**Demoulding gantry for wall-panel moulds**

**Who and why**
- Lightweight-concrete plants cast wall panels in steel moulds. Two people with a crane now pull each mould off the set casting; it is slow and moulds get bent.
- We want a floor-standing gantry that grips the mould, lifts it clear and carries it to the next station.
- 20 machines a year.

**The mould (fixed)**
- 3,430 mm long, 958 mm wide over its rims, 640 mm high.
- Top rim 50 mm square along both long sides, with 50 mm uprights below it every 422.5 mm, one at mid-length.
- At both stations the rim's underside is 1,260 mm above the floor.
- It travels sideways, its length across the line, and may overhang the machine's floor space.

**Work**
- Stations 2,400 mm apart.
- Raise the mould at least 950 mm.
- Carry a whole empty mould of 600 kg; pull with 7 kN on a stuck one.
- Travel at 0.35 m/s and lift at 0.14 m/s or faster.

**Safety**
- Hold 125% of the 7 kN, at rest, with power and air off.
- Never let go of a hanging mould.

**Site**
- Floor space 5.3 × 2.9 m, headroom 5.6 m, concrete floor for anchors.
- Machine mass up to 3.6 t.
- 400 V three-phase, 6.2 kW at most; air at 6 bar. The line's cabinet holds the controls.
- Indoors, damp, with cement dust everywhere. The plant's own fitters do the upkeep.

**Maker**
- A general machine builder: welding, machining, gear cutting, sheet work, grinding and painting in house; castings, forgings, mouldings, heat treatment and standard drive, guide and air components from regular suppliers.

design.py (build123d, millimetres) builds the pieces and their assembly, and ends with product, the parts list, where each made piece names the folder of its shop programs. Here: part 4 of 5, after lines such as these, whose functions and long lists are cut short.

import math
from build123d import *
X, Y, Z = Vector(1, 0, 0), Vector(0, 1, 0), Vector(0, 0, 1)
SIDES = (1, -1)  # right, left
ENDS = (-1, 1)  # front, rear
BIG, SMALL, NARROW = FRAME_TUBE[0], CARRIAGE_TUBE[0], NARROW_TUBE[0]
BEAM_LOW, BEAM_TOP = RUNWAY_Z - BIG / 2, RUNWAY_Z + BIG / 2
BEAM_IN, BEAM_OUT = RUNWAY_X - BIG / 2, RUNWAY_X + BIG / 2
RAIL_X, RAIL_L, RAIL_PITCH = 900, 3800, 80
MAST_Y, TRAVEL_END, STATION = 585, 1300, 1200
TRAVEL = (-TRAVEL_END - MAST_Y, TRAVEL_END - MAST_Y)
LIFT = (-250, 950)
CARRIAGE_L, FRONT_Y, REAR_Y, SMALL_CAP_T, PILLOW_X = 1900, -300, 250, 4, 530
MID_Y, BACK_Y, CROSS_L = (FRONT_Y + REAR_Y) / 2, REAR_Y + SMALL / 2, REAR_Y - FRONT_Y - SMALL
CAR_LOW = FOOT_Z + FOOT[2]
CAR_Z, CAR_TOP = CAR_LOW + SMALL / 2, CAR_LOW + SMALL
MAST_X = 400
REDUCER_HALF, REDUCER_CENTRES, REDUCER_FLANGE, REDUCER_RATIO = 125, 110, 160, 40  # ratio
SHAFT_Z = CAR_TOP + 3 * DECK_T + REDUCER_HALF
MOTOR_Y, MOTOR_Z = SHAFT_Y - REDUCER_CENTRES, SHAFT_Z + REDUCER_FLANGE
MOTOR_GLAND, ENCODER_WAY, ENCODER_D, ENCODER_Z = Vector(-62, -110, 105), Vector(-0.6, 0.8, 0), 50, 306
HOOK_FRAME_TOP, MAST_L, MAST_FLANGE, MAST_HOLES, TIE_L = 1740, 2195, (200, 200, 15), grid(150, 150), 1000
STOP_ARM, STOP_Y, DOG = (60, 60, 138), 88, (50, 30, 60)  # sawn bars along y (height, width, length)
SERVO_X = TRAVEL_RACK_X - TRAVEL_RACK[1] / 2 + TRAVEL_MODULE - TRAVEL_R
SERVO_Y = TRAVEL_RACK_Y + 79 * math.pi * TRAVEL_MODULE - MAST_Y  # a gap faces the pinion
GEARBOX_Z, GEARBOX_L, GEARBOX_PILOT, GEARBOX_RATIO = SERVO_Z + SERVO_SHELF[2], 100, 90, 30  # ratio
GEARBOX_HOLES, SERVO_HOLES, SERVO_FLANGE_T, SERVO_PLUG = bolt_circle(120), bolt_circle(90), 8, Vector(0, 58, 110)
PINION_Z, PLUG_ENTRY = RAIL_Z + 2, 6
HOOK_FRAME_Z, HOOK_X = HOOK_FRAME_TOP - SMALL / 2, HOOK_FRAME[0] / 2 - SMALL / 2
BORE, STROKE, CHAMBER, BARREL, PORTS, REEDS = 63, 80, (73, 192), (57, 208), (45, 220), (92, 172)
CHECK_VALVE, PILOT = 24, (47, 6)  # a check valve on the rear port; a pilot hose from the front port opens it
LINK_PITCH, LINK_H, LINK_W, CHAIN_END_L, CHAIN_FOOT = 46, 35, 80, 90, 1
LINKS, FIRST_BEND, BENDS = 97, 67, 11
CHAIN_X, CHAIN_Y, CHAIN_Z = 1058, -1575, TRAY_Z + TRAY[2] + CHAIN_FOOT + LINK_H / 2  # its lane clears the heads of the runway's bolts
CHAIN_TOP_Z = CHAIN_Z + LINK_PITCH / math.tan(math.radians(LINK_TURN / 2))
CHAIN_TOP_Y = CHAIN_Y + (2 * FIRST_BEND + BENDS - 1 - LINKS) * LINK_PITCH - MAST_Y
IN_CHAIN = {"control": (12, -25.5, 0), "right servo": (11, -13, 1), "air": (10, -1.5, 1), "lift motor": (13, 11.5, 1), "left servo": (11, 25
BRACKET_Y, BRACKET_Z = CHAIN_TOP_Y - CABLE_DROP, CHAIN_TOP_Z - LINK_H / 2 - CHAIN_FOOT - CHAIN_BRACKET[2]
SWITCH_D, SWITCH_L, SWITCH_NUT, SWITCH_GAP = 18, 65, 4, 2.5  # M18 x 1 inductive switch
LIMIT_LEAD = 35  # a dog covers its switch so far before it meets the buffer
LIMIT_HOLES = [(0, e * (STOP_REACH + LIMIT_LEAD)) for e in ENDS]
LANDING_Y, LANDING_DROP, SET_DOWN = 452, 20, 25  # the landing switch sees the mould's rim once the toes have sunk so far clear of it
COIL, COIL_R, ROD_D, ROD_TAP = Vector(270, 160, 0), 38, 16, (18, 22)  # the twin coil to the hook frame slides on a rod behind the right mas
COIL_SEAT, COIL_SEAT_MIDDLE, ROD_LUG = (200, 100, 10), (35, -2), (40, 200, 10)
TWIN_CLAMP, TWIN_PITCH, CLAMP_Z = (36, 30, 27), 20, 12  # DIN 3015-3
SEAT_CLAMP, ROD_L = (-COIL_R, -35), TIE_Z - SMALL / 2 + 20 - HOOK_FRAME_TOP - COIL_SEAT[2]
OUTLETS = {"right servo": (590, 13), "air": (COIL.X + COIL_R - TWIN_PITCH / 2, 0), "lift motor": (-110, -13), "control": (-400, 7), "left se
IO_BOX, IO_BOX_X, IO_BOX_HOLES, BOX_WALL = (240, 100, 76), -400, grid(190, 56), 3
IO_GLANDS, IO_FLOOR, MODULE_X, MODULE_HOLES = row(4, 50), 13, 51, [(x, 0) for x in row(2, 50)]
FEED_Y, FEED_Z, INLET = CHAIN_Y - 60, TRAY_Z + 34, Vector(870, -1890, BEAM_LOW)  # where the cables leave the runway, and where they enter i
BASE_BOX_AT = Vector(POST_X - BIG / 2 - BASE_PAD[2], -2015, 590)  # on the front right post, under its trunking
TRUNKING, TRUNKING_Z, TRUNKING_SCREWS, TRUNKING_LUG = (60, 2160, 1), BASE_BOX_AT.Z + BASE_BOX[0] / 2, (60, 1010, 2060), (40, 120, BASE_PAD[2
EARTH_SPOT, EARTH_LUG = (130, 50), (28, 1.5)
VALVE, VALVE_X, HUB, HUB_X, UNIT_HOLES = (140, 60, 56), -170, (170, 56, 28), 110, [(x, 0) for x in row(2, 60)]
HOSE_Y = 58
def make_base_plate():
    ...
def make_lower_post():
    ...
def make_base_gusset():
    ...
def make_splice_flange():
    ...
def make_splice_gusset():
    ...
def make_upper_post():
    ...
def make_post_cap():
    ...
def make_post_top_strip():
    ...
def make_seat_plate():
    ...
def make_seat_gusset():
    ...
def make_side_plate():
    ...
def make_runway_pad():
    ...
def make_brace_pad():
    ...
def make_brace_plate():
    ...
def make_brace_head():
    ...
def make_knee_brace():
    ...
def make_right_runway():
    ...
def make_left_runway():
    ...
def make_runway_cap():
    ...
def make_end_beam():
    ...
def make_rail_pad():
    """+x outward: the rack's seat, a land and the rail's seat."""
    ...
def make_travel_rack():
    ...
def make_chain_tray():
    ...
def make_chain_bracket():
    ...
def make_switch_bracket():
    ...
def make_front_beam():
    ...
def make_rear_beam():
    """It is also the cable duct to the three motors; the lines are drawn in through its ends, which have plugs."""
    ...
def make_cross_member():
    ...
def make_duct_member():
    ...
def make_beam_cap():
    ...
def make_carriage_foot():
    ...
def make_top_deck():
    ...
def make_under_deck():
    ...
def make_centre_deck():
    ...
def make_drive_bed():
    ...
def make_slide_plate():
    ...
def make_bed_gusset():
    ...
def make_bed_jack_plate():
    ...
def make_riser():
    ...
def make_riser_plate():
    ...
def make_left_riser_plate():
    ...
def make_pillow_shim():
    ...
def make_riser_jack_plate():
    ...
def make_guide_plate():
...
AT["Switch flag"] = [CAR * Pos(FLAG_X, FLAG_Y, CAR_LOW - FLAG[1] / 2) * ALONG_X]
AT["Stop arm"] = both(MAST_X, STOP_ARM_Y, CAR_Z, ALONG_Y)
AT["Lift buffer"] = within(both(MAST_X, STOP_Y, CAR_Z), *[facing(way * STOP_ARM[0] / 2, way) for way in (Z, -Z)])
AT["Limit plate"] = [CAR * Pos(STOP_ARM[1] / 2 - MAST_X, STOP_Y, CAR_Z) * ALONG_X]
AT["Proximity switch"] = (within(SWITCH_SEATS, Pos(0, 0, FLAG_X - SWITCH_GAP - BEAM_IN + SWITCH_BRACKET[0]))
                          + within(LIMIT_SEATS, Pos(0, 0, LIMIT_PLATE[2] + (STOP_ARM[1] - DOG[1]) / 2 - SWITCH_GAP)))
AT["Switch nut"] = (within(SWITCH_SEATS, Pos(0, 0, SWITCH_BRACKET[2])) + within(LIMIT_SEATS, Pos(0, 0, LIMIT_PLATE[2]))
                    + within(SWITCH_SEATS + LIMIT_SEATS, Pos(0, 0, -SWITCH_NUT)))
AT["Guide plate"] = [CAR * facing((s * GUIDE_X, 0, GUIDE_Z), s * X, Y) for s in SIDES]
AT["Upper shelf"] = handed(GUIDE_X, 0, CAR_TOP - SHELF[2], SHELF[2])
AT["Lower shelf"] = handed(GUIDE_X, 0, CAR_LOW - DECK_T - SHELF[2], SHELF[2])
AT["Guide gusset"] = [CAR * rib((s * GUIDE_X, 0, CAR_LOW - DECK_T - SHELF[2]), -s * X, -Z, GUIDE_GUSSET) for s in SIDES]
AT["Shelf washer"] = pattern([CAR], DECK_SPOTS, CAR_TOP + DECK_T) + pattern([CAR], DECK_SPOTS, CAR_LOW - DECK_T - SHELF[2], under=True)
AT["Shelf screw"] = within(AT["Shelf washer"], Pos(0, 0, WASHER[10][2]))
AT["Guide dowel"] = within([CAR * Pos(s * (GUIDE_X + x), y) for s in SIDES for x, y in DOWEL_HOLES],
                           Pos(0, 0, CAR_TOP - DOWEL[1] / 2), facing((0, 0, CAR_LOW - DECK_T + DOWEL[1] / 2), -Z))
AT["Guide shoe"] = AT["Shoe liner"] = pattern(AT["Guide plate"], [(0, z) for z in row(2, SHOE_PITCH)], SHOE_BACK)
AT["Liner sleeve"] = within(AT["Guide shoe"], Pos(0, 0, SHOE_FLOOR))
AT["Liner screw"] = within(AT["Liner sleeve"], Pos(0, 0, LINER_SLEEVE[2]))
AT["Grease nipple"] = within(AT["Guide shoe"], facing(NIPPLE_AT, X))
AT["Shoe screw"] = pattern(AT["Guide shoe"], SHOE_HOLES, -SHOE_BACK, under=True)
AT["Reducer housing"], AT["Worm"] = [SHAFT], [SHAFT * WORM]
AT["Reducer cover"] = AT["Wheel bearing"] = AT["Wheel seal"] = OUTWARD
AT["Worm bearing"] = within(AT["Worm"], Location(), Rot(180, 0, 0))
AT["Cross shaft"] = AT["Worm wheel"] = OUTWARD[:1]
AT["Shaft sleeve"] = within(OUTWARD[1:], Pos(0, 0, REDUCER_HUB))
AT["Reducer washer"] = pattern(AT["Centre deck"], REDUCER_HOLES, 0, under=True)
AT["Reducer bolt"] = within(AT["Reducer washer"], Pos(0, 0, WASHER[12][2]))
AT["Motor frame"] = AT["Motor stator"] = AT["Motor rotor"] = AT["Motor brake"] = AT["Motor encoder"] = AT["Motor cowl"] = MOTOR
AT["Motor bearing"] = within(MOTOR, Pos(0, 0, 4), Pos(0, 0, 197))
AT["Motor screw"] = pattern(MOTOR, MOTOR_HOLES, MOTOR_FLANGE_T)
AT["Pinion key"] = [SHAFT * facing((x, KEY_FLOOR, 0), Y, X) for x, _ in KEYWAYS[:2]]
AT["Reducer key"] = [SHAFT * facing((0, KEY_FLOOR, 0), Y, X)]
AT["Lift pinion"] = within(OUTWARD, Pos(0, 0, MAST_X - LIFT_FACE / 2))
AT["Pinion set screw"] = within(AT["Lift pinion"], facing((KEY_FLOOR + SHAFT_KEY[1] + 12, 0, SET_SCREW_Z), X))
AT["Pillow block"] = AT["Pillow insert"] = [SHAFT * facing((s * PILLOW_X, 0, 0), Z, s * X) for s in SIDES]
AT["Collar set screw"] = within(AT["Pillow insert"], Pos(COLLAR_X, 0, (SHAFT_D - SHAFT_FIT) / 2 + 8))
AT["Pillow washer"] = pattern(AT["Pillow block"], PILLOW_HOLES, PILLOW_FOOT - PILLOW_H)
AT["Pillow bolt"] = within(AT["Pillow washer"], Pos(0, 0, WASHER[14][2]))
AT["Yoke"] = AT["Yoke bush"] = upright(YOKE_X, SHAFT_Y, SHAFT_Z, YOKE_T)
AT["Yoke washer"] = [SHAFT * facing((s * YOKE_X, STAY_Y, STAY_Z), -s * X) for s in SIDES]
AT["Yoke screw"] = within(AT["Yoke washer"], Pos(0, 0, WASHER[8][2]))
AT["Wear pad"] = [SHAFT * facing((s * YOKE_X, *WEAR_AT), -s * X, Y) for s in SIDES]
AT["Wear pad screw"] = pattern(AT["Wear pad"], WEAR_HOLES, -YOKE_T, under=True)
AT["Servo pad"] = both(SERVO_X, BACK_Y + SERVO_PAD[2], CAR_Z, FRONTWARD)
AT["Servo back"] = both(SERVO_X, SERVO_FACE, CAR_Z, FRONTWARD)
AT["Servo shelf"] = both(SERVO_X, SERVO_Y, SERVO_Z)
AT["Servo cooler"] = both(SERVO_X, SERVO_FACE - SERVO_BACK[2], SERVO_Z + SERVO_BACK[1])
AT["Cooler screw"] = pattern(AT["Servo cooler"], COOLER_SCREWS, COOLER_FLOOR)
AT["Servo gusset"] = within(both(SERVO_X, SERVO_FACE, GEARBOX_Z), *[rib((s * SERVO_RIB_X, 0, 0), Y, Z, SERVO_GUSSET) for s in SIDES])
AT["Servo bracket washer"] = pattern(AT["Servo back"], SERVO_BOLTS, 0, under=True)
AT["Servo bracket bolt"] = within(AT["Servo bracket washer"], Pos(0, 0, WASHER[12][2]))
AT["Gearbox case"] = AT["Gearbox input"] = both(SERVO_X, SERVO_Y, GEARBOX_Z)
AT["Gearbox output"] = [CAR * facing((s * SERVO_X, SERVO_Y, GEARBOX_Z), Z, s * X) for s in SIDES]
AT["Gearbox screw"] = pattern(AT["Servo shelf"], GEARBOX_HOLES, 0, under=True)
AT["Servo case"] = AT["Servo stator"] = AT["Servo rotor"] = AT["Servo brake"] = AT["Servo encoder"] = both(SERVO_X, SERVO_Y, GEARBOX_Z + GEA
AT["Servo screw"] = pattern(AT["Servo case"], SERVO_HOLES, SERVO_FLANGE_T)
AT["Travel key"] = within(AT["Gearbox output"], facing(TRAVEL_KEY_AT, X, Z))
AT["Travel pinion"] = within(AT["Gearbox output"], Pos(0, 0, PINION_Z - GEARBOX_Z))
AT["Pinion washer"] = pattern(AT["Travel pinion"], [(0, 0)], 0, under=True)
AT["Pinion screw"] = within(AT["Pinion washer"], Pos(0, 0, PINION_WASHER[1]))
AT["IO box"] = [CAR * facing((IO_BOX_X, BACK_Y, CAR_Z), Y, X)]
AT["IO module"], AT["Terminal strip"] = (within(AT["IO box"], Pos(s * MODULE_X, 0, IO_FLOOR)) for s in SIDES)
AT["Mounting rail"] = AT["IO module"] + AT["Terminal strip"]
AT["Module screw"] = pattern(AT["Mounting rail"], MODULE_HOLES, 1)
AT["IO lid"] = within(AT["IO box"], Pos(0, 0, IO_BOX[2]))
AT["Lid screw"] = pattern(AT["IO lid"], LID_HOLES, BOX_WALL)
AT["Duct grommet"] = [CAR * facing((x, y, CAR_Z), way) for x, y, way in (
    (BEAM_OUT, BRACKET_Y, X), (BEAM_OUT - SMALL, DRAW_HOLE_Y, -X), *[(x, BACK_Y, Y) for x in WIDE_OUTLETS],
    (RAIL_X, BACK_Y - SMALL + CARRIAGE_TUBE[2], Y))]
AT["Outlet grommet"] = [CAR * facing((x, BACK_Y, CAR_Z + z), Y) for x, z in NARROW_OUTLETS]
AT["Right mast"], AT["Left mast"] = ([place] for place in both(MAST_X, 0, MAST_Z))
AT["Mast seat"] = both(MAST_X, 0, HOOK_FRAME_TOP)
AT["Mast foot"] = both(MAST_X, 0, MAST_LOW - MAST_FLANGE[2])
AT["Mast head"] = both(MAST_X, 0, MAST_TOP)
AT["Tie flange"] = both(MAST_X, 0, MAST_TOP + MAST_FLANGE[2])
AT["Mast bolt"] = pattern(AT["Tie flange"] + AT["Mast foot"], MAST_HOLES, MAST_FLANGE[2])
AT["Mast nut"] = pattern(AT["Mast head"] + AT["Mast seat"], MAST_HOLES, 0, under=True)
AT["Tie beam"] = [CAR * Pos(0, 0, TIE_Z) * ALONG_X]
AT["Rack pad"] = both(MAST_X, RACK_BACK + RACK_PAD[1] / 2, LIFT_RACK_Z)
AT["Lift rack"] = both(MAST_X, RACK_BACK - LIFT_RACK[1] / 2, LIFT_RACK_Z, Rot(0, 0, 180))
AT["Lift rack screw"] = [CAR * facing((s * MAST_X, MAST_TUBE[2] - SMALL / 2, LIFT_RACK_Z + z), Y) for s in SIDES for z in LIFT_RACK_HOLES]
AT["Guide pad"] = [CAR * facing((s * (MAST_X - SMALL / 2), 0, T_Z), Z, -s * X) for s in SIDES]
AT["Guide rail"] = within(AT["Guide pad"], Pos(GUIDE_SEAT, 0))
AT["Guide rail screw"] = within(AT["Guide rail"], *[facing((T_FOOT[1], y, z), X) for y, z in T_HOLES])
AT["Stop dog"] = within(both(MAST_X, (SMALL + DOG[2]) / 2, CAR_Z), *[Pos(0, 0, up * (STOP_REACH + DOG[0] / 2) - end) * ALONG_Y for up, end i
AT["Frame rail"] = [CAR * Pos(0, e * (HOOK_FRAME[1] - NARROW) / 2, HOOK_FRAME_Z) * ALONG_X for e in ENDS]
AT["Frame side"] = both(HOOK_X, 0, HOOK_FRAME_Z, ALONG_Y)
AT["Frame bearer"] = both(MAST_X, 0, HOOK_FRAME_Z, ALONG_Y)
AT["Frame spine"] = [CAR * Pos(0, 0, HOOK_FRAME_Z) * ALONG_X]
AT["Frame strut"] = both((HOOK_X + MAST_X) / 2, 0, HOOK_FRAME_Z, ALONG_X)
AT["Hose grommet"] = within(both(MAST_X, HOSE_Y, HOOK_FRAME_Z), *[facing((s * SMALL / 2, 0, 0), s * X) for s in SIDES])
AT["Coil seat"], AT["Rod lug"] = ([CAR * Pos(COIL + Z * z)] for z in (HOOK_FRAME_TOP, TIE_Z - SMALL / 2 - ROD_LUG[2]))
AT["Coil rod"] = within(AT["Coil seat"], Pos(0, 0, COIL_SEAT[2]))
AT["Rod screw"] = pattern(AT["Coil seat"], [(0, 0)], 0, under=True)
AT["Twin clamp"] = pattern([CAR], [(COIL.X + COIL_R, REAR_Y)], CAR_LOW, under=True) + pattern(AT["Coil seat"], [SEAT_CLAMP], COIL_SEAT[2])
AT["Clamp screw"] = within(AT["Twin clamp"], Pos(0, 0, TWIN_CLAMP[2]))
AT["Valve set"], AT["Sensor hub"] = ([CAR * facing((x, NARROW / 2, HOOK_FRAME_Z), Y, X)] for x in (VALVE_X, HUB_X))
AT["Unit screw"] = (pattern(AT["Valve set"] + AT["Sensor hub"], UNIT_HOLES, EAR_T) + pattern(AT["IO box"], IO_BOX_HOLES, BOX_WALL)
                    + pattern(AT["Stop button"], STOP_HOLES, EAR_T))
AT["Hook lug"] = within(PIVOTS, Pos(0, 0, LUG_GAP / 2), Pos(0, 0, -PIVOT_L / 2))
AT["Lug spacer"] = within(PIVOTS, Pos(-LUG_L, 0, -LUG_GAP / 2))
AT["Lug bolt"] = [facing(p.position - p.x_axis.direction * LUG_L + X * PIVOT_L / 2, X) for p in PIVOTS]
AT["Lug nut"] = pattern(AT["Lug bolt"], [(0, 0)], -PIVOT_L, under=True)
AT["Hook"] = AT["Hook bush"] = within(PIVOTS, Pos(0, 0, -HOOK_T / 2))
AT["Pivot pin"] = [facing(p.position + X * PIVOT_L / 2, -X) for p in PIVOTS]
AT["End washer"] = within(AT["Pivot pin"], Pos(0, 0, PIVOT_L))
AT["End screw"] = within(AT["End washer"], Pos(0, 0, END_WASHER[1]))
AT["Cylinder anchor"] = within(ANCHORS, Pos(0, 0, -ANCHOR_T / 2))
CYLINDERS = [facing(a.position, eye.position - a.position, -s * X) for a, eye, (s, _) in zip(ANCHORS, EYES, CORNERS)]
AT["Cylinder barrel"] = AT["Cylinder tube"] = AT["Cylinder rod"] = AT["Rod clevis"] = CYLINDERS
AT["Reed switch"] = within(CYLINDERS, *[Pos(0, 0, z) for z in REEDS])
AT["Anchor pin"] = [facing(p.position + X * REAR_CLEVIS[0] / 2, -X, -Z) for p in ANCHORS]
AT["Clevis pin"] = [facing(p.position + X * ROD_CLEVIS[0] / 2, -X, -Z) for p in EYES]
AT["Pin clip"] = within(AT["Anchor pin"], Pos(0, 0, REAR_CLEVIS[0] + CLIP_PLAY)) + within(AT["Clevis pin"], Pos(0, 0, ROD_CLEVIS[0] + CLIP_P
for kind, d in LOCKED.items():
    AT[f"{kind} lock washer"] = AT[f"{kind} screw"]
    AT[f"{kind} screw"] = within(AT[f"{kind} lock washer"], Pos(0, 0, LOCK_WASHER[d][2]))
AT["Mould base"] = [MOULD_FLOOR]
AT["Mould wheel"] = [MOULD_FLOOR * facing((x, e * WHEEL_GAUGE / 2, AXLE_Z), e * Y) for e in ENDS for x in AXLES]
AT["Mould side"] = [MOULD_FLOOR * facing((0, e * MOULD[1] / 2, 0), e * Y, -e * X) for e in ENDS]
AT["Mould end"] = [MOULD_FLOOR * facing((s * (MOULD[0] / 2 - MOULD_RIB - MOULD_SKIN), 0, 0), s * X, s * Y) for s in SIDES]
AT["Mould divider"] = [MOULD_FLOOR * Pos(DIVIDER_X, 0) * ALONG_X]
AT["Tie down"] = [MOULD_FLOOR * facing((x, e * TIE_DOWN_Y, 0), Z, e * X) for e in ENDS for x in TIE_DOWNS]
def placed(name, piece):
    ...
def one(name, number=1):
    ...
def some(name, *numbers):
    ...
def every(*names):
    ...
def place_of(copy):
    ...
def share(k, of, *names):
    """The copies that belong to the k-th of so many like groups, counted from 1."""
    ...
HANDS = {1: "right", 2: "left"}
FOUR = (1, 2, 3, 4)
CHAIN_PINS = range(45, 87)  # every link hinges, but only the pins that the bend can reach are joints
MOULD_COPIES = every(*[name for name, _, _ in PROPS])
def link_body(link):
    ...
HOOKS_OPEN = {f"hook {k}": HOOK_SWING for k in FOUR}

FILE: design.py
STOPS = [{"joint": "travel", "at": TRAVEL[0], "between": ["Striker-1", "Travel buffer-1"]},
         {"joint": "travel", "at": TRAVEL[1], "between": ["Striker-1", "Travel buffer-3"]},
         {"joint": "lift", "at": LIFT[0], "between": ["Stop dog-1", "Lift buffer-1"]},
         {"joint": "lift", "at": LIFT[1], "between": ["Stop dog-2", "Lift buffer-2"]}]
# The lift motor's 20 N m give 610 N m at the wheel (40:1, 76%) and 13 kN at the racks (96%); the inverter limits that to the reducer's 700 N m,
# which is the peak. The masts with 7 kN in the hooks weigh 11.3 kN.
# Travel has two servos of 3.5 N m, geared together electronically and limited to twice that; one is named, with the force of both
# Each hook is held by its cylinder, at the end of its stroke: 1870 N at 6 bar on a lever of 131 mm are 245 N m, less the seals' friction when it
# moves. A check valve on the rear port keeps that air in. The rim bears 125 mm inboard of the pivot, so 7 kN ask 219 N m of each hook; to open,
# a toe must also slide out under its load. The cylinder's end lock bolts the shut hook, with or without air
DRIVES = [{"joint": "travel", "by": ["Servo case-1", "Servo rotor-1"], "rated": 5200, "peak": 10400, "speed": 390, "brake": True},
          {"joint": "lift", "by": ["Motor frame-1", "Motor rotor-1"], "rated": 13000, "peak": 14900, "speed": 165, "brake": True},
          *[{"joint": f"hook {k}", "by": share(k, 4, "Cylinder barrel", "Cylinder rod"), "rated": 220, "peak": 245, "speed": 35} for k in FOUR]]

# ---------------------------------------------------------------- joins: MAG fillet welds, pressed bushes and dowels


def welds(copies, hosts):
    """Each copy is welded to the host that its place in the list falls on."""
    return [[copy, hosts[k * len(hosts) // len(copies)], "weld"] for k, copy in enumerate(copies)]


def bridges(copies, hosts):
    return [[copy, host, "weld"] for copy in copies for host in hosts]


POST_HALVES = [one(half, k) for k in FOUR for half in ("Lower post", "Upper post")]
RUNWAYS, BEAMS, MASTS = every("Right runway", "Left runway"), every("Front beam", "Rear beam"), every("Right mast", "Left mast")
WELDED_TO = {
    "Lower post": ["Base plate"], "Base gusset": ["Base plate", "Lower post"], "Splice gusset": ["Splice flange"], "Post cap": ["Upper post"],
    "Post top strip": ["Upper post"], "Seat plate": ["Upper post"], "Seat gusset": ["Upper post", "Seat plate"], "Side plate": ["Upper post"],
    "Brace pad": ["Upper post"], "Brace head": ["Knee brace"], "Brace plate": ["Knee brace"], "Foot gusset": ["Carriage foot"], "Drive bed": ["Centre deck"],
    "Bed gusset": ["Drive bed", "Front beam"], "Bed jack plate": ["Drive bed"],
    "Switch flag": ["Front beam"], "Stop arm": ["Rear beam"], "Servo pad": ["Rear beam"], "Upper shelf": ["Guide plate"],
    "Lower shelf": ["Guide plate"], "Guide gusset": ["Guide plate", "Lower shelf"], "Servo shelf": ["Servo back"],
    "Servo gusset": ["Servo back", "Servo shelf"], "Tie flange": ["Tie beam"], "Mast seat": ["Frame bearer"],
    "Frame strut": ["Frame bearer", "Frame side"], "Hook lug": ["Frame rail"], "Limit cam": ["Striker"], "Connector pad": ["Lower post"],
    "Rod lug": ["Tie beam"], "Coil seat": ["Frame bearer"],
}
JOINS = [join for name, hosts in WELDED_TO.items() for host in hosts for join in welds(every(name), every(host))]
JOINS += welds(every("Splice flange"), POST_HALVES) + welds(every("Splice gusset"), POST_HALVES) + welds(every("Stop button pad"), POST_HALVES[:1])
JOINS += welds(every("Runway cap", "Runway pad", "Buffer plate"), 6 * RUNWAYS) + bridges(every("End beam"), RUNWAYS)
JOINS += welds(every("Rail pad"), RUNWAYS) + welds(some("Rail pad", 1, 3), some("Rail pad", 2, 4))
JOINS += welds(every("Trunking lug"), POST_HALVES[:2]) + welds(every("Switch tab"), some("Buffer plate", 1, 3) + some("Frame bearer", 1))
JOINS += bridges(every("Cross member", "Duct member", "Top deck", "Under deck", "Centre deck"), BEAMS)
JOINS += welds(every("Riser", "Riser jack plate"), 2 * every("Riser plate", "Left riser plate"))
JOINS += welds(every("Carriage foot"), BEAMS) + welds(every("Foot gusset"), BEAMS) + welds(every("Beam cap"), every("Front beam", "Tie beam"))
JOINS += welds(every("Riser", "Striker", "Limit plate"), ["Cross member-1", "Cross member-2", "Front beam-1", "Cross member-3", "Stop arm-2"])
JOINS += welds(every("Mast foot", "Mast head", "Rack pad", "Guide pad"), 4 * MASTS) + welds(every("Stop dog"), MASTS)
JOINS += bridges(every("Frame side", "Frame bearer"), every("Frame rail")) + bridges(every("Frame spine"), every("Frame bearer"))
JOINS += welds(every("Hook lug"), 2 * every("Frame side")) + welds(every("Cylinder anchor"), 2 * every("Frame side"))
JOINS += [[*some("Chain link", pin, pin + 1), "linked"] for pin in range(1, LINKS) if pin not in CHAIN_PINS]
JOINS += [[unit, rail, "snap"] for unit, rail in zip(every("IO module", "Terminal strip"), every("Mounting rail"))]
JOINS += [[bush, host, "press"] for bush, host in zip(every("Hook bush", "Yoke bush"), every("Hook", "Yoke"))]
JOINS += [[plug, "Rear beam-1", "press"] for plug in every("Beam plug")]
JOINS += [[dowel, one(shelf, k), "press"] for k in HANDS for dowel, shelf in zip(share(k, 2, "Guide dowel"), 2 * ("Upper shelf", "Lower shelf"))]

# ---------------------------------------------------------------- order of assembly


def put(copies, way, travel=300):
    return {"put": copies, "from": way, "travel": travel}


def led(copies, *path):
    return {"put": copies, "path": path}


def along_z(copies, travel=80, way=1):
    """Steps that bring copies in along their own z axes, one for each direction."""
    steps = {}
    for copy in copies:
        steps.setdefault(tuple(round(way * v, 4) + 0.0 for v in place_of(copy).z_axis.direction), []).append(copy)
    return [put(group, direction, travel) for direction, group in steps.items()]


def built(name, steps, *path):
    """A group that is built aside, and then brought in along a path given from its place outward."""
    return [{"group": name, "steps": steps}, led([f"@{name}"], *path)]


ORDER = []
for k, (s, e) in zip(FOUR, CORNERS):
    ORDER += built(f"lower post {k}", [
        {"put": some("Base plate", k)}, put(some("Lower post", k), Z), put(share(k, 4, "Base gusset"), Z),
        put(some("Splice flange", 2 * k - 1), Z), put(share(2 * k - 1, 8, "Splice gusset"), -Z),
        *along_z(every("Stop button pad", "Connector pad") + some("Trunking lug", 1) if k == 1 else [])], Z * 300)
    ORDER += built(f"upper post {k}", [
        {"put": some("Splice flange", 2 * k)}, put(some("Upper post", k), Z), put(share(2 * k, 8, "Splice gusset"), Z),
        put(some("Post top strip", k), Z), *along_z(some("Post cap", k)), put(share(k, 4, "Seat plate", "Brace pad"), -s * X),
        put(share(k, 4, "Seat gusset", "Side plate"), -s * X), *along_z(some("Trunking lug", 2) if k == 1 else [])], Z * 300)
ORDER += along_z(every("Splice bolt", "Splice washer")) + along_z(every("Splice nut"))
ORDER += built("top frame", [
    {"put": RUNWAYS[:1]}, put(every("End beam"), -X), put(RUNWAYS[1:], -X), *along_z(every("Runway cap", "Runway pad")),
    put(some("Rail pad", 1, 3), Z), put(some("Rail pad", 2, 4), Z), put(every("Buffer plate"), -X), put(some("Switch tab", 1, 2), -Z)], Z * 400)
ORDER += along_z(every("Runway bolt"))
for k, (s, e) in zip(FOUR, CORNERS):
    ORDER += built(f"brace {k}", [{"put": some("Knee brace", k)}, *along_z(share(k, 4, "Brace plate", "Brace head"), way=-1)], e * Y * 400)
    ORDER += along_z(share(k, 4, "Brace bolt", "Head bolt"), 900)
ORDER += [put(every("Travel rail"), Z), put(every("Rail screw"), Z), put(every("Travel rack"), Z),
          put(every("Travel rack screw"), Z), *along_z(every("Travel buffer"))]
ORDER += [led(some("Travel block", n, n + 1), -Y * (AT["Travel block"][n].position.Y + RAIL_L / 2 + 100), Z * 200) for n in (3, 1)]
ORDER += built("carriage frame", [
    {"put": BEAMS[:1]}, put(every("Cross member", "Duct member"), Y), put(BEAMS[1:], Y), *along_z(some("Beam cap", 1, 2)),
    put(every("Stop arm"), Z), put(every("Limit plate"), Z), put(every("Carriage foot", "Under deck", "Striker", "Switch flag"), -Z),
    put(every("Foot gusset", "Top deck", "Centre deck", "Riser"), Z), put(every("Drive bed", "Riser plate", "Left riser plate"), Z), put(every("Bed gusset"), -Z),
    put(every("Bed jack plate", "Riser jack plate"), -Y), put(every("Servo pad"), Y), put(every("Limit cam"), -X)], Z * 500)
ORDER += along_z(every("Block screw", "Lift buffer", "Outlet grommet") + some("Duct grommet", *FOUR)) + along_z(every("Runway grommet"))
ORDER += [led(some("Duct grommet", 5), Y * 20, X * 300), *along_z(every("Beam plug"))]
for (k, hand), s in zip(HANDS.items(), SIDES):
    ORDER += built(f"{hand} guide", [
        {"put": some("Guide plate", k)}, put(share(k, 2, "Upper shelf", "Lower shelf"), -s * X), put(some("Guide gusset", k), -s * X)],
        -Y * 90, s * X * 120, Z * 700)
    for name in ("Shelf washer", "Shelf screw"):
        ORDER += along_z(share(k, 4, name) + share(k + 2, 4, name))
    ORDER += built(f"{hand} mast", [
        {"put": [MASTS[k - 1]]}, put(some("Mast foot", k), -Z), put(some("Mast head", k), Z), put(some("Rack pad", k), -Y),
        put(some("Guide pad", k), -s * X), put(share(k, 2, "Stop dog"), Y),
        put(some("Lift rack", k), -Y), put(share(k, 2, "Lift rack screw"), Y),
        put(some("Guide rail", k), -s * X), put(share(k, 2, "Guide rail screw"), -s * X)], -Y * 100, -s * X * 30, Z * 2000)
    for n, way in zip((2 * k, 2 * k - 1), SIDES):
        ORDER += built(f"shoe {n}", [{"put": some("Guide shoe", n)}, *[put(some(name, n), s * X) for name in ("Shoe liner", "Liner sleeve", "Liner screw")],
                                     put(some("Grease nipple", n), Y, 40)],
                       s * way * Z * 180, -s * X * 100, Y * 600)
    ORDER += [led([screw for screw in share(k, 2, "Shoe screw") if way * (place_of(screw).position.Z - CAR_TOP) > 0], -s * X * 250, way * Z * 700)
              for way in ENDS]
ORDER += built("tie beam", [{"put": every("Tie beam")}, *along_z(some("Beam cap", 3, 4)), put(every("Tie flange", "Rod lug"), -Z)], Z * 300)
ORDER += [put(share(1, 2, "Mast bolt"), Z), led(share(1, 2, "Mast nut"), -Z * 30, X * 1200), led(every("Slide plate", "Pillow shim"), Z * 60, -Y * 700)]
ORDER += built("lift drive", [
    {"put": every("Cross shaft")}, put(every("Reducer key"), Y),
    put(every("Reducer housing", "Reducer cover", "Wheel bearing", "Wheel seal", "Worm bearing", "Worm wheel", "Worm"), X, 700),
    put(every("Shaft sleeve"), -X, 500), put(every("Pinion key"), Y), *along_z(every("Lift pinion"), 250), put(every("Pinion set screw"), Y),
    *[step for (k, hand), s in zip(HANDS.items(), SIDES) for step in (
        *built(f"{hand} yoke", [{"put": some("Yoke", k)}, put(some("Yoke bush", k), X), put(some("Wear pad", k), -s * X),
                                put(share(k, 2, "Wear pad screw"), s * X)], s * X * 200),
        put(share(k, 2, "Pillow block", "Pillow insert"), s * X))],
    put(every("Collar set screw"), Z)], -Y * 20, Z * 60, -Y * 800)
ORDER += along_z(every("Reducer washer", "Pillow washer", "Yoke washer"), 40) + along_z(every("Reducer bolt", "Pillow bolt", "Yoke screw"), 60)
ORDER += [put(every("Jack nut"), -Y), put(every("Riser jack nut"), Z), put(every("Bed jack screw", "Riser jack screw"), -Y)]
ORDER += [put(every("Motor frame", "Motor stator", "Motor rotor", "Motor bearing", "Motor brake", "Motor encoder", "Motor cowl"), Z, 500),
          put(every("Motor screw"), Z, 400)]
for (k, hand), s in zip(HANDS.items(), SIDES):
    ORDER += built(f"{hand} travel drive", [
        {"put": some("Servo back", k)}, put(some("Servo shelf", k), Y), put(share(k, 2, "Servo gusset"), Z),
        put(share(k, 2, "Gearbox case", "Gearbox output", "Gearbox input"), Z), led(some("Travel key", k), s * X * 12, -Z * 150),
        put(share(k, 2, "Gearbox screw", "Travel pinion"), -Z),
        put(some("Pinion washer", k), -Z), put(some("Pinion lock washer", k), -Z), put(some("Pinion screw", k), -Z)], Z * 400)
    ORDER += [put(share(k, 2, "Servo bracket washer"), Y), put(share(k, 2, "Servo bracket bolt"), Y),
              put(share(k, 2, "Servo case", "Servo stator", "Servo rotor", "Servo brake", "Servo encoder"), Z), put(share(k, 2, "Servo screw"), Z),
              put(some("Servo cooler", k), Z), put(share(k, 2, "Cooler lock washer"), Z), put(share(k, 2, "Cooler screw"), Z)]
ORDER += built("hook frame", [
    {"put": some("Frame rail", 1)}, put(every("Frame side", "Frame bearer"), Y), put(some("Frame rail", 2), Y),
    put(every("Frame spine", "Frame strut"), Z), put(every("Mast seat", "Hook lug", "Cylinder anchor", "Coil seat"), Z),
    put(some("Switch tab", 3), -Z)], -Z * 300)
ORDER += along_z(share(2, 2, "Mast bolt") + every("Hose grommet"), 60) + [put(share(2, 2, "Mast nut"), -Z)]
ORDER += along_z(every("Guide dowel"), 60) + [put(every("Coil rod"), Z, ROD_L + 100), put(every("Rod screw"), -Z)]
ORDER += along_z(every("Twin clamp"), 60) + along_z(every("Clamp screw"), 60)
ORDER += [put(every("Overtravel switch", "Landing switch"), -Z, 100), put(some("Tab nut", 1, 3, 5), Z, 60), put(some("Tab nut", 2, 4, 6), -Z, 60)]
ORDER += [put(MOULD_COPIES, -Z)]
for k, (s, e) in zip(FOUR, CORNERS):
    ORDER += built(f"bushed hook {k}", [{"put": some("Hook", k)}, put(some("Hook bush", k), X)], e * Y * 300)
    ORDER += [put(some("Pivot pin", k), X, 80), *[put(some(name, k), -X, 40) for name in ("End washer", "End lock washer", "End screw")],
              put(some("Lug spacer", k), Z), put(some("Lug bolt", k), X, 80), put(some("Lug nut", k), -X, 40),
              put(share(k, 4, "Cylinder barrel", "Cylinder tube", "Reed switch", "Cylinder rod", "Rod clevis"), Z),
              led(share(k, 4, "Anchor pin", "Clevis pin"), X * 80, Z * 300, e * Y * 900), put(some("Pin clip", k, k + 4), Z, 80)]

ORDER += [put(every("Chain tray", "Chain bracket"), X), put(every("Switch bracket"), -Z),
          *along_z(every("Bracket lock washer"), 200), *along_z(every("Bracket screw"), 200),
          *[{"put": [link], "in_place": "opened"} for link in every("Fixed chain end", "Chain link", "Moving chain end", "Cable clamp")],
          *along_z(every("Chain screw"), 40), *along_z(every("Chain nut"), 40),
          put(some("Proximity switch", 1, 2), -X, 70), put(some("Switch nut", 1, 2), X, 70), put(some("Switch nut", 5, 6), -X, 30)]
for k, way in ((3, -Z), (4, Z)):
    ORDER += [led(some(name, number), X * out, Y * 60, way * 800)
              for name, number, out in (("Proximity switch", k, 36), ("Switch nut", k, -22), ("Switch nut", k + 4, 56))]
ORDER += [led(copies, Y * 100, Z * 400, Y * 900) for copies in (every("Valve set", "Sensor hub"), some("Unit lock washer", *FOUR), some("Unit screw", *FOUR))]
ORDER += [put(every("Stop button", "Cable gland"), -X), *along_z(every("IO box", "Base connector", "Earth lug"), 300), put(every("Trunking"), -X),
          *along_z(every("Unit lock washer", "Connector lock washer", "Earth lock washer", "Trunking lock washer")[4:], 300),
          *along_z(every("Unit screw", "Connector screw", "Earth screw", "Trunking screw")[4:], 300), put(every("Trunking lid"), -X)]
ORDER += [put(every(*names), Y) for names in (("Mounting rail",), ("Module screw",), ("IO module", "Terminal strip"), ("IO lid",),
                                              ("Lid lock washer",), ("Lid screw",))]

# ---------------------------------------------------------------- cables and hoses


def laid(body, radius, *corners, frame=Location()):
    """Way points of a line that runs straight from corner to corner and bends round each at the radius."""
    points = [(frame * Pos(*corner)).position for corner in corners]
    ways = [(b - a).normalized() for a, b in zip(points, points[1:])]
    through = [[body, points[0], ways[0]]]
    for point, before, after in zip(points[1:], ways, ways[1:]):
        lead = radius * math.tan(math.radians(before.get_angle(after)) / 2)
        through += [[body, point - before * lead, before], [body, point + after * lead, after]]
    return through + [[body, points[-1], ways[-1]]]


def cable(d, *runs, finish="black rubber"):
    return {"d": d, "finish": finish, "through": [point for run in runs for point in run]}


BEND, HOSE_BEND, LEAD_BEND = 40, 30, 22
RISER = Vector(BASE_BOX_AT.X - 35, BASE_BOX_AT.Y - 7, 0)  # the middle of the bundle in the trunking
BOX_ENTRY, TRUNKING_TOP = TRUNKING_Z - PLUG_ENTRY, TRUNKING_Z + TRUNKING[1]


def trunk(line, *onward):
    """From the base connector up the trunking, through the runway, the chain and the carriage's tubes to the line's outlet, and on by the given corners."""
    diameter, across, second_row = IN_CHAIN[line]
    x, shift, (outlet, level) = CHAIN_X + across, 6.5 if second_row else -6.5, OUTLETS[line]
    low, z, lane, lean = FEED_Z - level, CAR_Z + level, Vector(-shift, level, 0), 0.3 * (shift + level)
    base = laid("frame", BEND, RISER + lane + Z * BOX_ENTRY, RISER + lane + Z * (TRUNKING_TOP + 30 - lean), INLET + lane - Z * (40 + lean),
                (INLET.X - shift, INLET.Y + level, low), (INLET.X - shift, FEED_Y + shift, low), (x, FEED_Y + shift, low),
                (x, CHAIN_Y + 3, CHAIN_Z), (x, CHAIN_Y + LINK_PITCH, CHAIN_Z))
    chain = [[link_body(link), (place * Pos(across, LINK_PITCH / 2)).position, place.y_axis.direction]
             for link, place in enumerate(AT["Chain link"]) if CHAIN_PINS[0] - 1 <= link <= CHAIN_PINS[-1]]
    ducts = laid("carriage", 3 * diameter, (x, CHAIN_TOP_Y + 15, CHAIN_TOP_Z), (x, BRACKET_Y + shift + 20, CHAIN_TOP_Z), (x, BRACKET_Y + shift, z),
                 (RAIL_X + shift, BRACKET_Y + shift, z), (RAIL_X + shift, REAR_Y + shift, z), (outlet, REAR_Y + shift, z), *onward, frame=CAR)
    return base + chain + ducts


def servo_cable(line, s):
    (outlet, level), y, plug = OUTLETS[line], SERVO_Y + SERVO_PLUG.Y, GEARBOX_Z + GEARBOX_L + SERVO_PLUG.Z + PLUG_ENTRY
    return cable(IN_CHAIN[line][0], trunk(line, (outlet, y, CAR_Z + level), (s * SERVO_X, y, CAR_Z + level), (s * SERVO_X, y, plug)))


def from_box(gland, depth, *onward, radius=LEAD_BEND + 3):
    """From the I/O module or the terminals out through a gland in the floor of their box, down by depth and on."""
    x, y = IO_BOX_X + IO_GLANDS[gland], BACK_Y + IO_BOX[2] / 2
    return laid("carriage", radius, (x, y, CAR_Z - 24), (x, y, CAR_LOW - depth), *onward, frame=CAR)


def to_port(k, body, place, end, unit, lane, radius):
    """From a unit on the spine, under the valve if that is in the way, through the bearer and up to a point on the k-th cylinder.
    lane: the line's y and z in the bearer's hole."""
    s, port = CORNERS[k - 1][0], (CAR.inverse() * place * Pos(*end)).position
    x, y, z, low = port.X - s * radius, HOSE_Y + lane[0], HOOK_FRAME_Z + lane[1], HOOK_FRAME_TOP - SMALL - 8
    dip = [(VALVE_X + along, y, z - down) for along, down in ((150, 0), (90, 44), (-90, 44), (-150, 0))] if s < 0 < unit else []
    return (laid("masts", radius, (unit, y, z), *dip, (s * (MAST_X + 70), y, z), (x - s * (radius + 16), y, low), (x, y, low), (x, port.Y, low),
                 (x, port.Y, port.Z - radius), frame=CAR) + [[body, port + Y * MAST_Y, s * X]])


def from_seat(side, x, y, z):
    """The foot of the coil, through one side of the clamp on its seat and down into a unit on the spine."""
    lane = COIL.X + SEAT_CLAMP[0] + side * TWIN_PITCH / 2
    return laid("masts", HOSE_BEND, (lane, DROP_Y, SEAT_LINE_Z + 60), (lane, DROP_Y, SEAT_LINE_Z), (lane, y, SEAT_LINE_Z), (x, y, SEAT_LINE_Z), (x, y, z), frame=CAR)


def to_connector(n, *corners):
    """The n-th switch lead: to the runway's inner face, along it and down the trunking."""
    x, y, z, lane = BEAM_IN - 4, INLET.Y + 10 * n, BEAM_LOW + 55 - 9 * n, Vector(BASE_BOX_AT.X - 52 + 8 * n, BASE_BOX_AT.Y + 22, 0)
    last = Vector(corners[-1])
    return cable(5, laid("frame", 15, *corners, (last.X, last.Y, z), (x, last.Y, z), (x, y, z), (x, y, BEAM_LOW - 50),
                         lane + Z * (TRUNKING_TOP + 20), lane + Z * BOX_ENTRY))


MOTOR_LINE_X, MOTOR_LINE_Z, OVER_BEAM, RISE_Y = OUTLETS["lift motor"][0], CAR_Z + OUTLETS["lift motor"][1], CAR_TOP + 25, -85
AIR_X, DROP_Y, CLAMP_LINE_Z, SEAT_LINE_Z = OUTLETS["air"][0], COIL.Y + 30, CAR_LOW - CLAMP_Z, HOOK_FRAME_TOP + COIL_SEAT[2] + CLAMP_Z
COIL_CABLE_X, UNIT_Y, LIMIT_TAIL = AIR_X + TWIN_PITCH, NARROW / 2 + 14, AT["Proximity switch"][2].position.X + SWITCH_L
CABLES = [
    servo_cable("right servo", 1), servo_cable("left servo", -1),
    cable(IN_CHAIN["lift motor"][0], trunk(
        "lift motor", (MOTOR_LINE_X, BACK_Y + 50, MOTOR_LINE_Z), (MOTOR_LINE_X, BACK_Y + 50, OVER_BEAM), (MOTOR_LINE_X, RISE_Y, OVER_BEAM),
        *[Vector(0, MOTOR_Y, MOTOR_Z) + corner for corner in (
            (MOTOR_LINE_X, RISE_Y - MOTOR_Y, MOTOR_GLAND.Z), (MOTOR_LINE_X, MOTOR_GLAND.Y, MOTOR_GLAND.Z), MOTOR_GLAND)])),
    cable(IN_CHAIN["control"][0], trunk("control", *[(IO_BOX_X + x, BACK_Y + y, CAR_Z + OUTLETS["control"][1]) for x, y in ((0, 22), (18, 40))])),
    cable(IN_CHAIN["air"][0], trunk("air", (AIR_X, BACK_Y, CAR_Z)),
          laid("carriage", HOSE_BEND, (AIR_X, BACK_Y + 5, CAR_Z), (AIR_X, BACK_Y + 40, CAR_Z), (AIR_X, BACK_Y + 40, CLAMP_LINE_Z),
               (AIR_X, DROP_Y, CLAMP_LINE_Z), (AIR_X, DROP_Y, CLAMP_LINE_Z - 60), frame=CAR),
          from_seat(-1, VALVE_X, UNIT_Y + 24, HOOK_FRAME_Z + VALVE[1] / 2)),
    cable(10, from_box(3, 52, (COIL_CABLE_X, BACK_Y + IO_BOX[2] / 2, CAR_LOW - 52), (COIL_CABLE_X, REAR_Y + 35, CLAMP_LINE_Z),
                       (COIL_CABLE_X, DROP_Y, CLAMP_LINE_Z), (COIL_CABLE_X, DROP_Y, CLAMP_LINE_Z - 60), radius=HOSE_BEND),
          from_seat(1, HUB_X, UNIT_Y, HOOK_FRAME_Z + HUB[1] / 2)),
    cable(6, from_box(2, 75, (0, BACK_Y + 20, CAR_LOW - 75), (0, BACK_Y + 20, OVER_BEAM + 10), (0, 0, OVER_BEAM + 10), (0, 0, SHAFT_Z + REDUCER_HALF + 14),
                      *[Vector(0, MOTOR_Y, z) + ENCODER_WAY * out for z, out in (
                          (SHAFT_Z + REDUCER_HALF + 14, 135), (MOTOR_Z + ENCODER_Z, 135), (MOTOR_Z + ENCODER_Z, ENCODER_D / 2))])),
    cable(6, laid("masts", LEAD_BEND, (HUB_X - HUB[0] / 2, UNIT_Y - 6, HOOK_FRAME_Z), (VALVE_X + VALVE[0] / 2, UNIT_Y - 6, HOOK_FRAME_Z), frame=CAR)),
]
LEAD_X, (LOW_SWITCH_Z, HIGH_SWITCH_Z) = LIMIT_TAIL + 30, (CAR_Z + z for _, z in LIMIT_HOLES)
BUTTON, EARTH = AT["Cable gland"][0].position, (AT["Earth lug"][0] * Pos(EARTH_LUG[0], 0, 4.5)).position
LANDING_TAIL, HUB_END = (CAR.inverse() * AT["Landing switch"][0]).position + Z * SWITCH_L, Vector(HUB_X + HUB[0] / 2, UNIT_Y, HOOK_FRAME_Z + 22)
CABLES += [
    cable(5, from_box(0, CAR_LOW - LOW_SWITCH_Z, (LEAD_X, 140, LOW_SWITCH_Z), (LEAD_X, STOP_Y, LOW_SWITCH_Z), (LIMIT_TAIL, STOP_Y, LOW_SWITCH_Z))),
    cable(5, from_box(1, 45, (LEAD_X, 165, CAR_LOW - 45), (LEAD_X, 165, HIGH_SWITCH_Z), (LEAD_X, STOP_Y, HIGH_SWITCH_Z), (LIMIT_TAIL, STOP_Y, HIGH_SWITCH_Z))),
    cable(5, laid("masts", 15, HUB_END, HUB_END + X * 90, *[(MAST_X - SMALL / 2 - 3, y, HUB_END.Z) for y in (110, LANDING_Y - 35)],
                  (LANDING_TAIL.X, LANDING_Y, HUB_END.Z), LANDING_TAIL, frame=CAR)),
    cable(6, laid("frame", LEAD_BEND, BUTTON, (BUTTON.X, BASE_BOX_AT.Y - 2, BUTTON.Z), (BUTTON.X, BASE_BOX_AT.Y - 2, BOX_ENTRY))),
    cable(6, laid("frame", LEAD_BEND, (EARTH.X, EARTH.Y, TRUNKING_Z), EARTH), finish="green plastic"),
]
CABLES += [to_connector(n, switch.position - X * SWITCH_L, switch.position - X * (SWITCH_L + 17)) for n, switch in enumerate(AT["Proximity switch"][:2])]

CABLES += [to_connector(n + 2, switch.position - Z * SWITCH_L) for n, switch in enumerate(AT["Overtravel switch"])]
for k, (s, e) in zip(FOUR, CORNERS):
    valve, hub = VALVE_X + s * VALVE[0] / 2, HUB_X + s * HUB[0] / 2
    for n, (port, reed) in enumerate(zip(PORTS, REEDS)):
        CABLES.append(cable(8, to_port(k, f"cylinder {k}", CYLINDERS[k - 1], (53, 0, port), valve, (9, 9 * e + 9 * n - 4.5), 25 + 9 * n)))
        CABLES.append(cable(3, to_port(k, f"cylinder {k}", CYLINDERS[k - 1], (BORE / 2 + 11, 0, reed), hub, (-10, 4 * e + 4 * n - 2), 15 + 4 * n)))
    CABLES.append(cable(4, laid(f"cylinder {k}", 12, *[(*PILOT, z) for z in (PORTS[0] + 10, PORTS[1] - 6)], frame=CYLINDERS[k - 1])))



def rolled(shift):
    """The carriage moved by two links' length for each link that the chain's bend rolls on."""
    return {"travel": 2 * shift * LINK_PITCH, **{link_body(pin): link_bend(pin, shift) - link_bend(pin) for pin in CHAIN_PINS[1:-1]}}


LANDED = LIFT[0] + 2 * LIMIT_LEAD
SHOW = [{"move": {"lift": 700}, "seconds": 1.2},
        *[{"move": rolled(-k), "seconds": 0.125, "steady": True} for k in range(1, 17)],
        {"move": {"lift": LANDED}, "seconds": 1.2},
        {"move": {"lift": LANDED - SET_DOWN, "mould": SET_DOWN}, "seconds": 0.2},
        {"move": HOOKS_OPEN, "seconds": 1},
        {"move": {"lift": LANDED + 650, "mould": -650}, "seconds": 1}]

if __name__ == "__main__":
    assembly = Compound(children=[
        *placed("Base plate", make_base_plate()),  # Base plate
        *placed("Lower post", make_lower_post()),  # Lower post
        *placed("Base gusset", make_base_gusset()),  # Base gusset
        *placed("Splice flange", make_splice_flange()),  # Splice flange
        *placed("Splice gusset", make_splice_gusset()),  # Splice gusset
        *placed("Splice bolt", make_bolt(16, 65)),  # Splice bolt
        *placed("Splice washer", make_washer(16)),  # Splice washer
        *placed("Splice nut", make_nut(16)),  # Splice nut
        *placed("Upper post", make_upper_post()),  # Upper post
        *placed("Post cap", make_post_cap()),  # Post cap
        *placed("Post top strip", make_post_top_strip()),  # Post top strip
        *placed("Seat plate", make_seat_plate()),  # Seat plate
        *placed("Seat gusset", make_seat_gusset()),  # Seat gusset
        *placed("Side plate", make_side_plate()),  # Side plate
        *placed("Runway pad", make_runway_pad()),  # Runway pad
        *placed("Runway bolt", make_bolt(20, 45)),  # Runway bolt
        *placed("Brace head", make_brace_head()),  # Brace head
        *placed("Head bolt", make_bolt(10, 20)),  # Head bolt
        *placed("Brace pad", make_brace_pad()),  # Brace pad
        *placed("Knee brace", make_knee_brace()),  # Knee brace
        *placed("Brace plate", make_brace_plate()),  # Brace plate
        *placed("Brace bolt", make_bolt(12, 25)),  # Brace bolt
        *placed("Stop button pad", make_stop_button_pad()),  # Stop button pad
        *placed("Stop button", make_stop_button()),  # Stop button
        *placed("Cable gland", make_cable_gland()),  # Cable gland
        *placed("Connector pad", make_connector_pad()),  # Connector pad
        *placed("Trunking lug", make_trunking_lug()),  # Trunking lug
        *placed("Trunking", make_trunking()),  # Trunking
        *placed("Trunking lid", make_trunking_lid()),  # Trunking lid
        *placed("Trunking lock washer", make_lock_washer(6)),  # Trunking lock washer
        *placed("Trunking screw", make_cap_screw(6, 12)),  # Trunking screw
        *placed("Right runway", make_right_runway()),  # Right runway
        *placed("Left runway", make_left_runway()),  # Left runway
        *placed("Runway cap", make_runway_cap()),  # Runway cap
        *placed("End beam", make_end_beam()),  # End beam
        *placed("Rail pad", make_rail_pad()),  # Rail pad
        *placed("Travel rail", make_travel_rail()),  # Travel rail
        *placed("Rail screw", make_cap_screw(8, 25)),  # Rail screw
        *placed("Travel rack", make_travel_rack()),  # Travel rack
        *placed("Travel rack screw", make_cap_screw(6, 35)),  # Travel rack screw
        *placed("Buffer plate", make_buffer_plate()),  # Buffer plate
        *placed("Travel buffer", make_buffer()),  # Travel buffer
        *placed("Switch bracket", make_switch_bracket()),  # Switch bracket
        *placed("Switch tab", make_switch_tab()),  # Switch tab
        *placed("Overtravel switch", make_proximity_switch()),  # Overtravel switch
        *placed("Landing switch", make_proximity_switch()),  # Landing switch
        *placed("Tab nut", make_nut(SWITCH_D, 24, SWITCH_NUT)),  # Tab nut
        *placed("Runway grommet", make_runway_grommet()),  # Runway grommet
        *placed("Earth lug", make_earth_lug()),  # Earth lug
        *placed("Earth lock washer", make_lock_washer(8)),  # Earth lock washer
        *placed("Earth screw", make_bolt(8, 12)),  # Earth screw
        *placed("Base connector", make_base_connector()),  # Base connector
        *placed("Connector lock washer", make_lock_washer(6)),  # Connector lock washer
        *placed("Connector screw", make_cap_screw(6, 16)),  # Connector screw
        *placed("Chain tray", make_chain_tray()),  # Chain tray
        *placed("Chain bracket", make_chain_bracket()),  # Chain bracket
        *placed("Bracket lock washer", make_lock_washer(8)),  # Bracket lock washer
        *placed("Bracket screw", make_cap_screw(8, 16)),  # Bracket screw
        *placed("Chain link", make_chain_link()),  # Chain link
        *placed("Cable clamp", make_cable_clamp()),  # Cable clamp
        *placed("Fixed chain end", make_fixed_chain_end()),  # Fixed chain end
        *placed("Moving chain end", make_moving_chain_end()),  # Moving chain end
        *placed("Chain screw", make_cap_screw(6, 20)),  # Chain screw
        *placed("Chain nut", make_lock_nut(6)),  # Chain nut
        *placed("Travel block", make_travel_block()),  # Travel block
        *placed("Carriage foot", make_carriage_foot()),  # Carriage foot
        *placed("Block screw", make_cap_screw(10, 35)),  # Block screw
        *placed("Foot gusset", make_base_gusset()),  # Foot gusset
        *placed("Front beam", make_front_beam()),  # Front beam
        *placed("Rear beam", make_rear_beam()),  # Rear beam
        *placed("Beam cap", make_beam_cap()),  # Beam cap
        *placed("Beam plug", make_beam_plug()),  # Beam plug
        *placed("Duct member", make_duct_member()),  # Duct member
        *placed("Cross member", make_cross_member()),  # Cross member
        *placed("Top deck", make_top_deck()),  # Top deck
        *placed("Under deck", make_under_deck()),  # Under deck
        *placed("Centre deck", make_centre_deck()),  # Centre deck
        *placed("Drive bed", make_drive_bed()),  # Drive bed
        *placed("Slide plate", make_slide_plate()),  # Slide plate
        *placed("Bed gusset", make_bed_gusset()),  # Bed gusset
        *placed("Bed jack plate", make_bed_jack_plate()),  # Bed jack plate
        *placed("Bed jack screw", make_bolt(8, 40)),  # Bed jack screw
        *placed("Riser", make_riser()),  # Riser
        *placed("Riser plate", make_riser_plate()),  # Riser plate
        *placed("Left riser plate", make_left_riser_plate()),  # Left riser plate
        *placed("Pillow shim", make_pillow_shim()),  # Pillow shim
        *placed("Riser jack plate", make_riser_jack_plate()),  # Riser jack plate
        *placed("Riser jack screw", make_set_screw(10, 50)),  # Riser jack screw
        *placed("Jack nut", make_nut(8)),  # Jack nut
        *placed("Riser jack nut", make_nut(10, 16, 5)),  # Riser jack nut
        *placed("Striker", make_striker()),  # Striker
        *placed("Limit cam", make_limit_cam()),  # Limit cam
        *placed("Switch flag", make_switch_flag()),  # Switch flag
        *placed("Stop arm", make_stop_arm()),  # Stop arm
        *placed("Lift buffer", make_buffer()),  # Lift buffer
        *placed("Limit plate", make_limit_plate()),  # Limit plate
        *placed("Proximity switch", make_proximity_switch()),  # Proximity switch
        *placed("Switch nut", make_nut(SWITCH_D, 24, SWITCH_NUT)),  # Switch nut
        *placed("Guide plate", make_guide_plate()),  # Guide plate
        *placed("Upper shelf", make_upper_shelf()),  # Upper shelf
        *placed("Lower shelf", make_lower_shelf()),  # Lower shelf
        *placed("Guide gusset", make_guide_gusset()),  # Guide gusset
        *placed("Shelf washer", make_washer(10)),  # Shelf washer
        *placed("Shelf screw", make_cap_screw(10, 25)),  # Shelf screw
        *placed("Guide dowel", make_dowel()),  # Guide dowel
        *placed("Guide shoe", make_guide_shoe()),  # Guide shoe
        *placed("Shoe liner", make_shoe_liner()),  # Shoe liner
        *placed("Liner sleeve", make_liner_sleeve()),  # Liner sleeve
        *placed("Liner screw", make_button_screw(5, 12)),  # Liner screw
        *placed("Grease nipple", make_grease_nipple()),  # Grease nipple
        *placed("Shoe screw", make_cap_screw(10, 40)),  # Shoe screw
        *placed("Reducer housing", make_reducer_housing()),  # Reducer housing
        *placed("Worm", make_worm()),  # Worm
        *placed("Reducer cover", make_reducer_cover()),  # Reducer cover
        *placed("Wheel bearing", make_wheel_bearing()),  # Wheel bearing
        *placed("Wheel seal", make_wheel_seal()),  # Wheel seal
        *placed("Worm bearing", make_worm_bearing()),  # Worm bearing
        *placed("Cross shaft", make_cross_shaft()),  # Cross shaft
        *placed("Worm wheel", make_worm_wheel()),  # Worm wheel
        *placed("Shaft sleeve", make_shaft_sleeve()),  # Shaft sleeve
        *placed("Reducer washer", make_washer(12)),  # Reducer washer
        *placed("Reducer bolt", make_bolt(12, 50)),  # Reducer bolt
        *placed("Motor frame", make_motor_frame()),  # Motor frame
        *placed("Motor stator", make_motor_stator()),  # Motor stator
        *placed("Motor rotor", make_motor_rotor()),  # Motor rotor
        *placed("Motor brake", make_motor_brake()),  # Motor brake
        *placed("Motor encoder", make_motor_encoder()),  # Motor encoder
        *placed("Motor cowl", make_motor_cowl()),  # Motor cowl
        *placed("Motor bearing", make_motor_bearing()),  # Motor bearing
        *placed("Motor screw", make_cap_screw(12, 30)),  # Motor screw
        *placed("Pinion key", make_pinion_key()),  # Pinion key
        *placed("Reducer key", make_reducer_key()),  # Reducer key
        *placed("Lift pinion", make_lift_pinion()),  # Lift pinion
        *placed("Pinion set screw", make_set_screw(8, 12)),  # Pinion set screw
        *placed("Pillow block", make_pillow_block()),  # Pillow block
        *placed("Pillow insert", make_pillow_insert()),  # Pillow insert
        *placed("Collar set screw", make_set_screw(8, 8)),  # Collar set screw
        *placed("Pillow washer", make_washer(14)),  # Pillow washer
        *placed("Pillow bolt", make_bolt(14, 45)),  # Pillow bolt
        *placed("Yoke", make_yoke()),  # Yoke
        *placed("Yoke bush", make_yoke_bush()),  # Yoke bush
        *placed("Yoke washer", make_washer(8)),  # Yoke washer
        *placed("Yoke screw", make_cap_screw(8, 30)),  # Yoke screw
        *placed("Wear pad", make_wear_pad()),  # Wear pad
        *placed("Wear pad screw", make_button_screw(6, 22)),  # Wear pad screw
        *placed("Servo pad", make_servo_pad()),  # Servo pad
        *placed("Servo back", make_servo_back()),  # Servo back
        *placed("Servo shelf", make_servo_shelf()),  # Servo shelf
        *placed("Servo cooler", make_servo_cooler()),  # Servo cooler
        *placed("Cooler lock washer", make_lock_washer(5)),  # Cooler lock washer
        *placed("Cooler screw", make_cap_screw(5, 16)),  # Cooler screw
        *placed("Servo gusset", make_servo_gusset()),  # Servo gusset
        *placed("Servo bracket washer", make_washer(12)),  # Servo bracket washer
        *placed("Servo bracket bolt", make_bolt(12, 30)),  # Servo bracket bolt
        *placed("Gearbox case", make_gearbox_case()),  # Gearbox case
        *placed("Gearbox input", make_gearbox_input()),  # Gearbox input
        *placed("Gearbox output", make_gearbox_output()),  # Gearbox output
        *placed("Gearbox screw", make_cap_screw(8, 25)),  # Gearbox screw
        *placed("Servo case", make_servo_case()),  # Servo case
        *placed("Servo stator", make_servo_stator()),  # Servo stator
        *placed("Servo rotor", make_servo_rotor()),  # Servo rotor
        *placed("Servo brake", make_servo_brake()),  # Servo brake
        *placed("Servo encoder", make_servo_encoder()),  # Servo encoder
        *placed("Servo screw", make_cap_screw(5, 20)),  # Servo screw
        *placed("Travel key", make_travel_key()),  # Travel key
        *placed("Travel pinion", make_travel_pinion()),  # Travel pinion
        *placed("Pinion washer", make_pinion_washer()),  # Pinion washer
        *placed("Pinion lock washer", make_lock_washer(12)),  # Pinion lock washer
        *placed("Pinion screw", make_cap_screw(12, 25)),  # Pinion screw
        *placed("IO box", make_io_box()),  # IO box
        *placed("IO module", make_io_module()),  # IO module
        *placed("Terminal strip", make_terminal_strip()),  # Terminal strip
        *placed("Mounting rail", make_mounting_rail()),  # Mounting rail
        *placed("Module screw", make_cap_screw(4, 8)),  # Module screw
        *placed("IO lid", make_io_lid()),  # IO lid
        *placed("Lid lock washer", make_lock_washer(4)),  # Lid lock washer
        *placed("Lid screw", make_cap_screw(4, 12)),  # Lid screw
        *placed("Duct grommet", make_duct_grommet()),  # Duct grommet
        *placed("Outlet grommet", make_outlet_grommet()),  # Outlet grommet
        *placed("Right mast", make_right_mast()),  # Right mast
        *placed("Left mast", make_left_mast()),  # Left mast
        *placed("Mast seat", make_mast_flange()),  # Mast seat
        *placed("Mast foot", make_mast_flange()),  # Mast foot
        *placed("Mast head", make_mast_flange()),  # Mast head
        *placed("Tie flange", make_mast_flange()),  # Tie flange
        *placed("Mast bolt", make_bolt(16, 55)),  # Mast bolt
        *placed("Mast nut", make_lock_nut(16)),  # Mast nut
        *placed("Tie beam", make_tie_beam()),  # Tie beam
        *placed("Rod lug", make_rod_lug()),  # Rod lug
        *placed("Rack pad", make_rack_pad()),  # Rack pad
        *placed("Lift rack", make_lift_rack()),  # Lift rack
        *placed("Lift rack screw", make_cap_screw(10, 35)),  # Lift rack screw
        *placed("Guide pad", make_guide_pad()),  # Guide pad
        *placed("Guide rail", make_guide_rail()),  # Guide rail
        *placed("Guide rail screw", make_cap_screw(8, 25)),  # Guide rail screw
        *placed("Stop dog", make_stop_dog()),  # Stop dog

        *placed("Frame rail", make_frame_rail()),  # Frame rail
        *placed("Frame side", make_frame_side()),  # Frame side
        *placed("Frame bearer", make_frame_bearer()),  # Frame bearer
        *placed("Frame spine", make_frame_spine()),  # Frame spine
        *placed("Frame strut", make_frame_strut()),  # Frame strut
        *placed("Hose grommet", make_hose_grommet()),  # Hose grommet
        *placed("Coil seat", make_coil_seat()),  # Coil seat
        *placed("Coil rod", make_coil_rod()),  # Coil rod
        *placed("Rod screw", make_cap_screw(8, 25)),  # Rod screw
        *placed("Twin clamp", make_twin_clamp()),  # Twin clamp
        *placed("Clamp screw", make_cap_screw(6, 35)),  # Clamp screw
        *placed("Valve set", make_valve_set()),  # Valve set
        *placed("Sensor hub", make_sensor_hub()),  # Sensor hub
        *placed("Unit lock washer", make_lock_washer(5)),  # Unit lock washer
        *placed("Unit screw", make_cap_screw(5, 12)),  # Unit screw
        *placed("Hook lug", make_hook_lug()),  # Hook lug
        *placed("Lug spacer", make_lug_spacer()),  # Lug spacer
        *placed("Lug bolt", make_bolt(12, 65)),  # Lug bolt
        *placed("Lug nut", make_lock_nut(12)),  # Lug nut
        *placed("Hook", make_hook()),  # Hook
        *placed("Hook bush", make_hook_bush()),  # Hook bush
        *placed("Pivot pin", make_pivot_pin()),  # Pivot pin
        *placed("End washer", make_end_washer()),  # End washer
        *placed("End lock washer", make_lock_washer(6)),  # End lock washer
        *placed("End screw", make_cap_screw(6, 16)),  # End screw
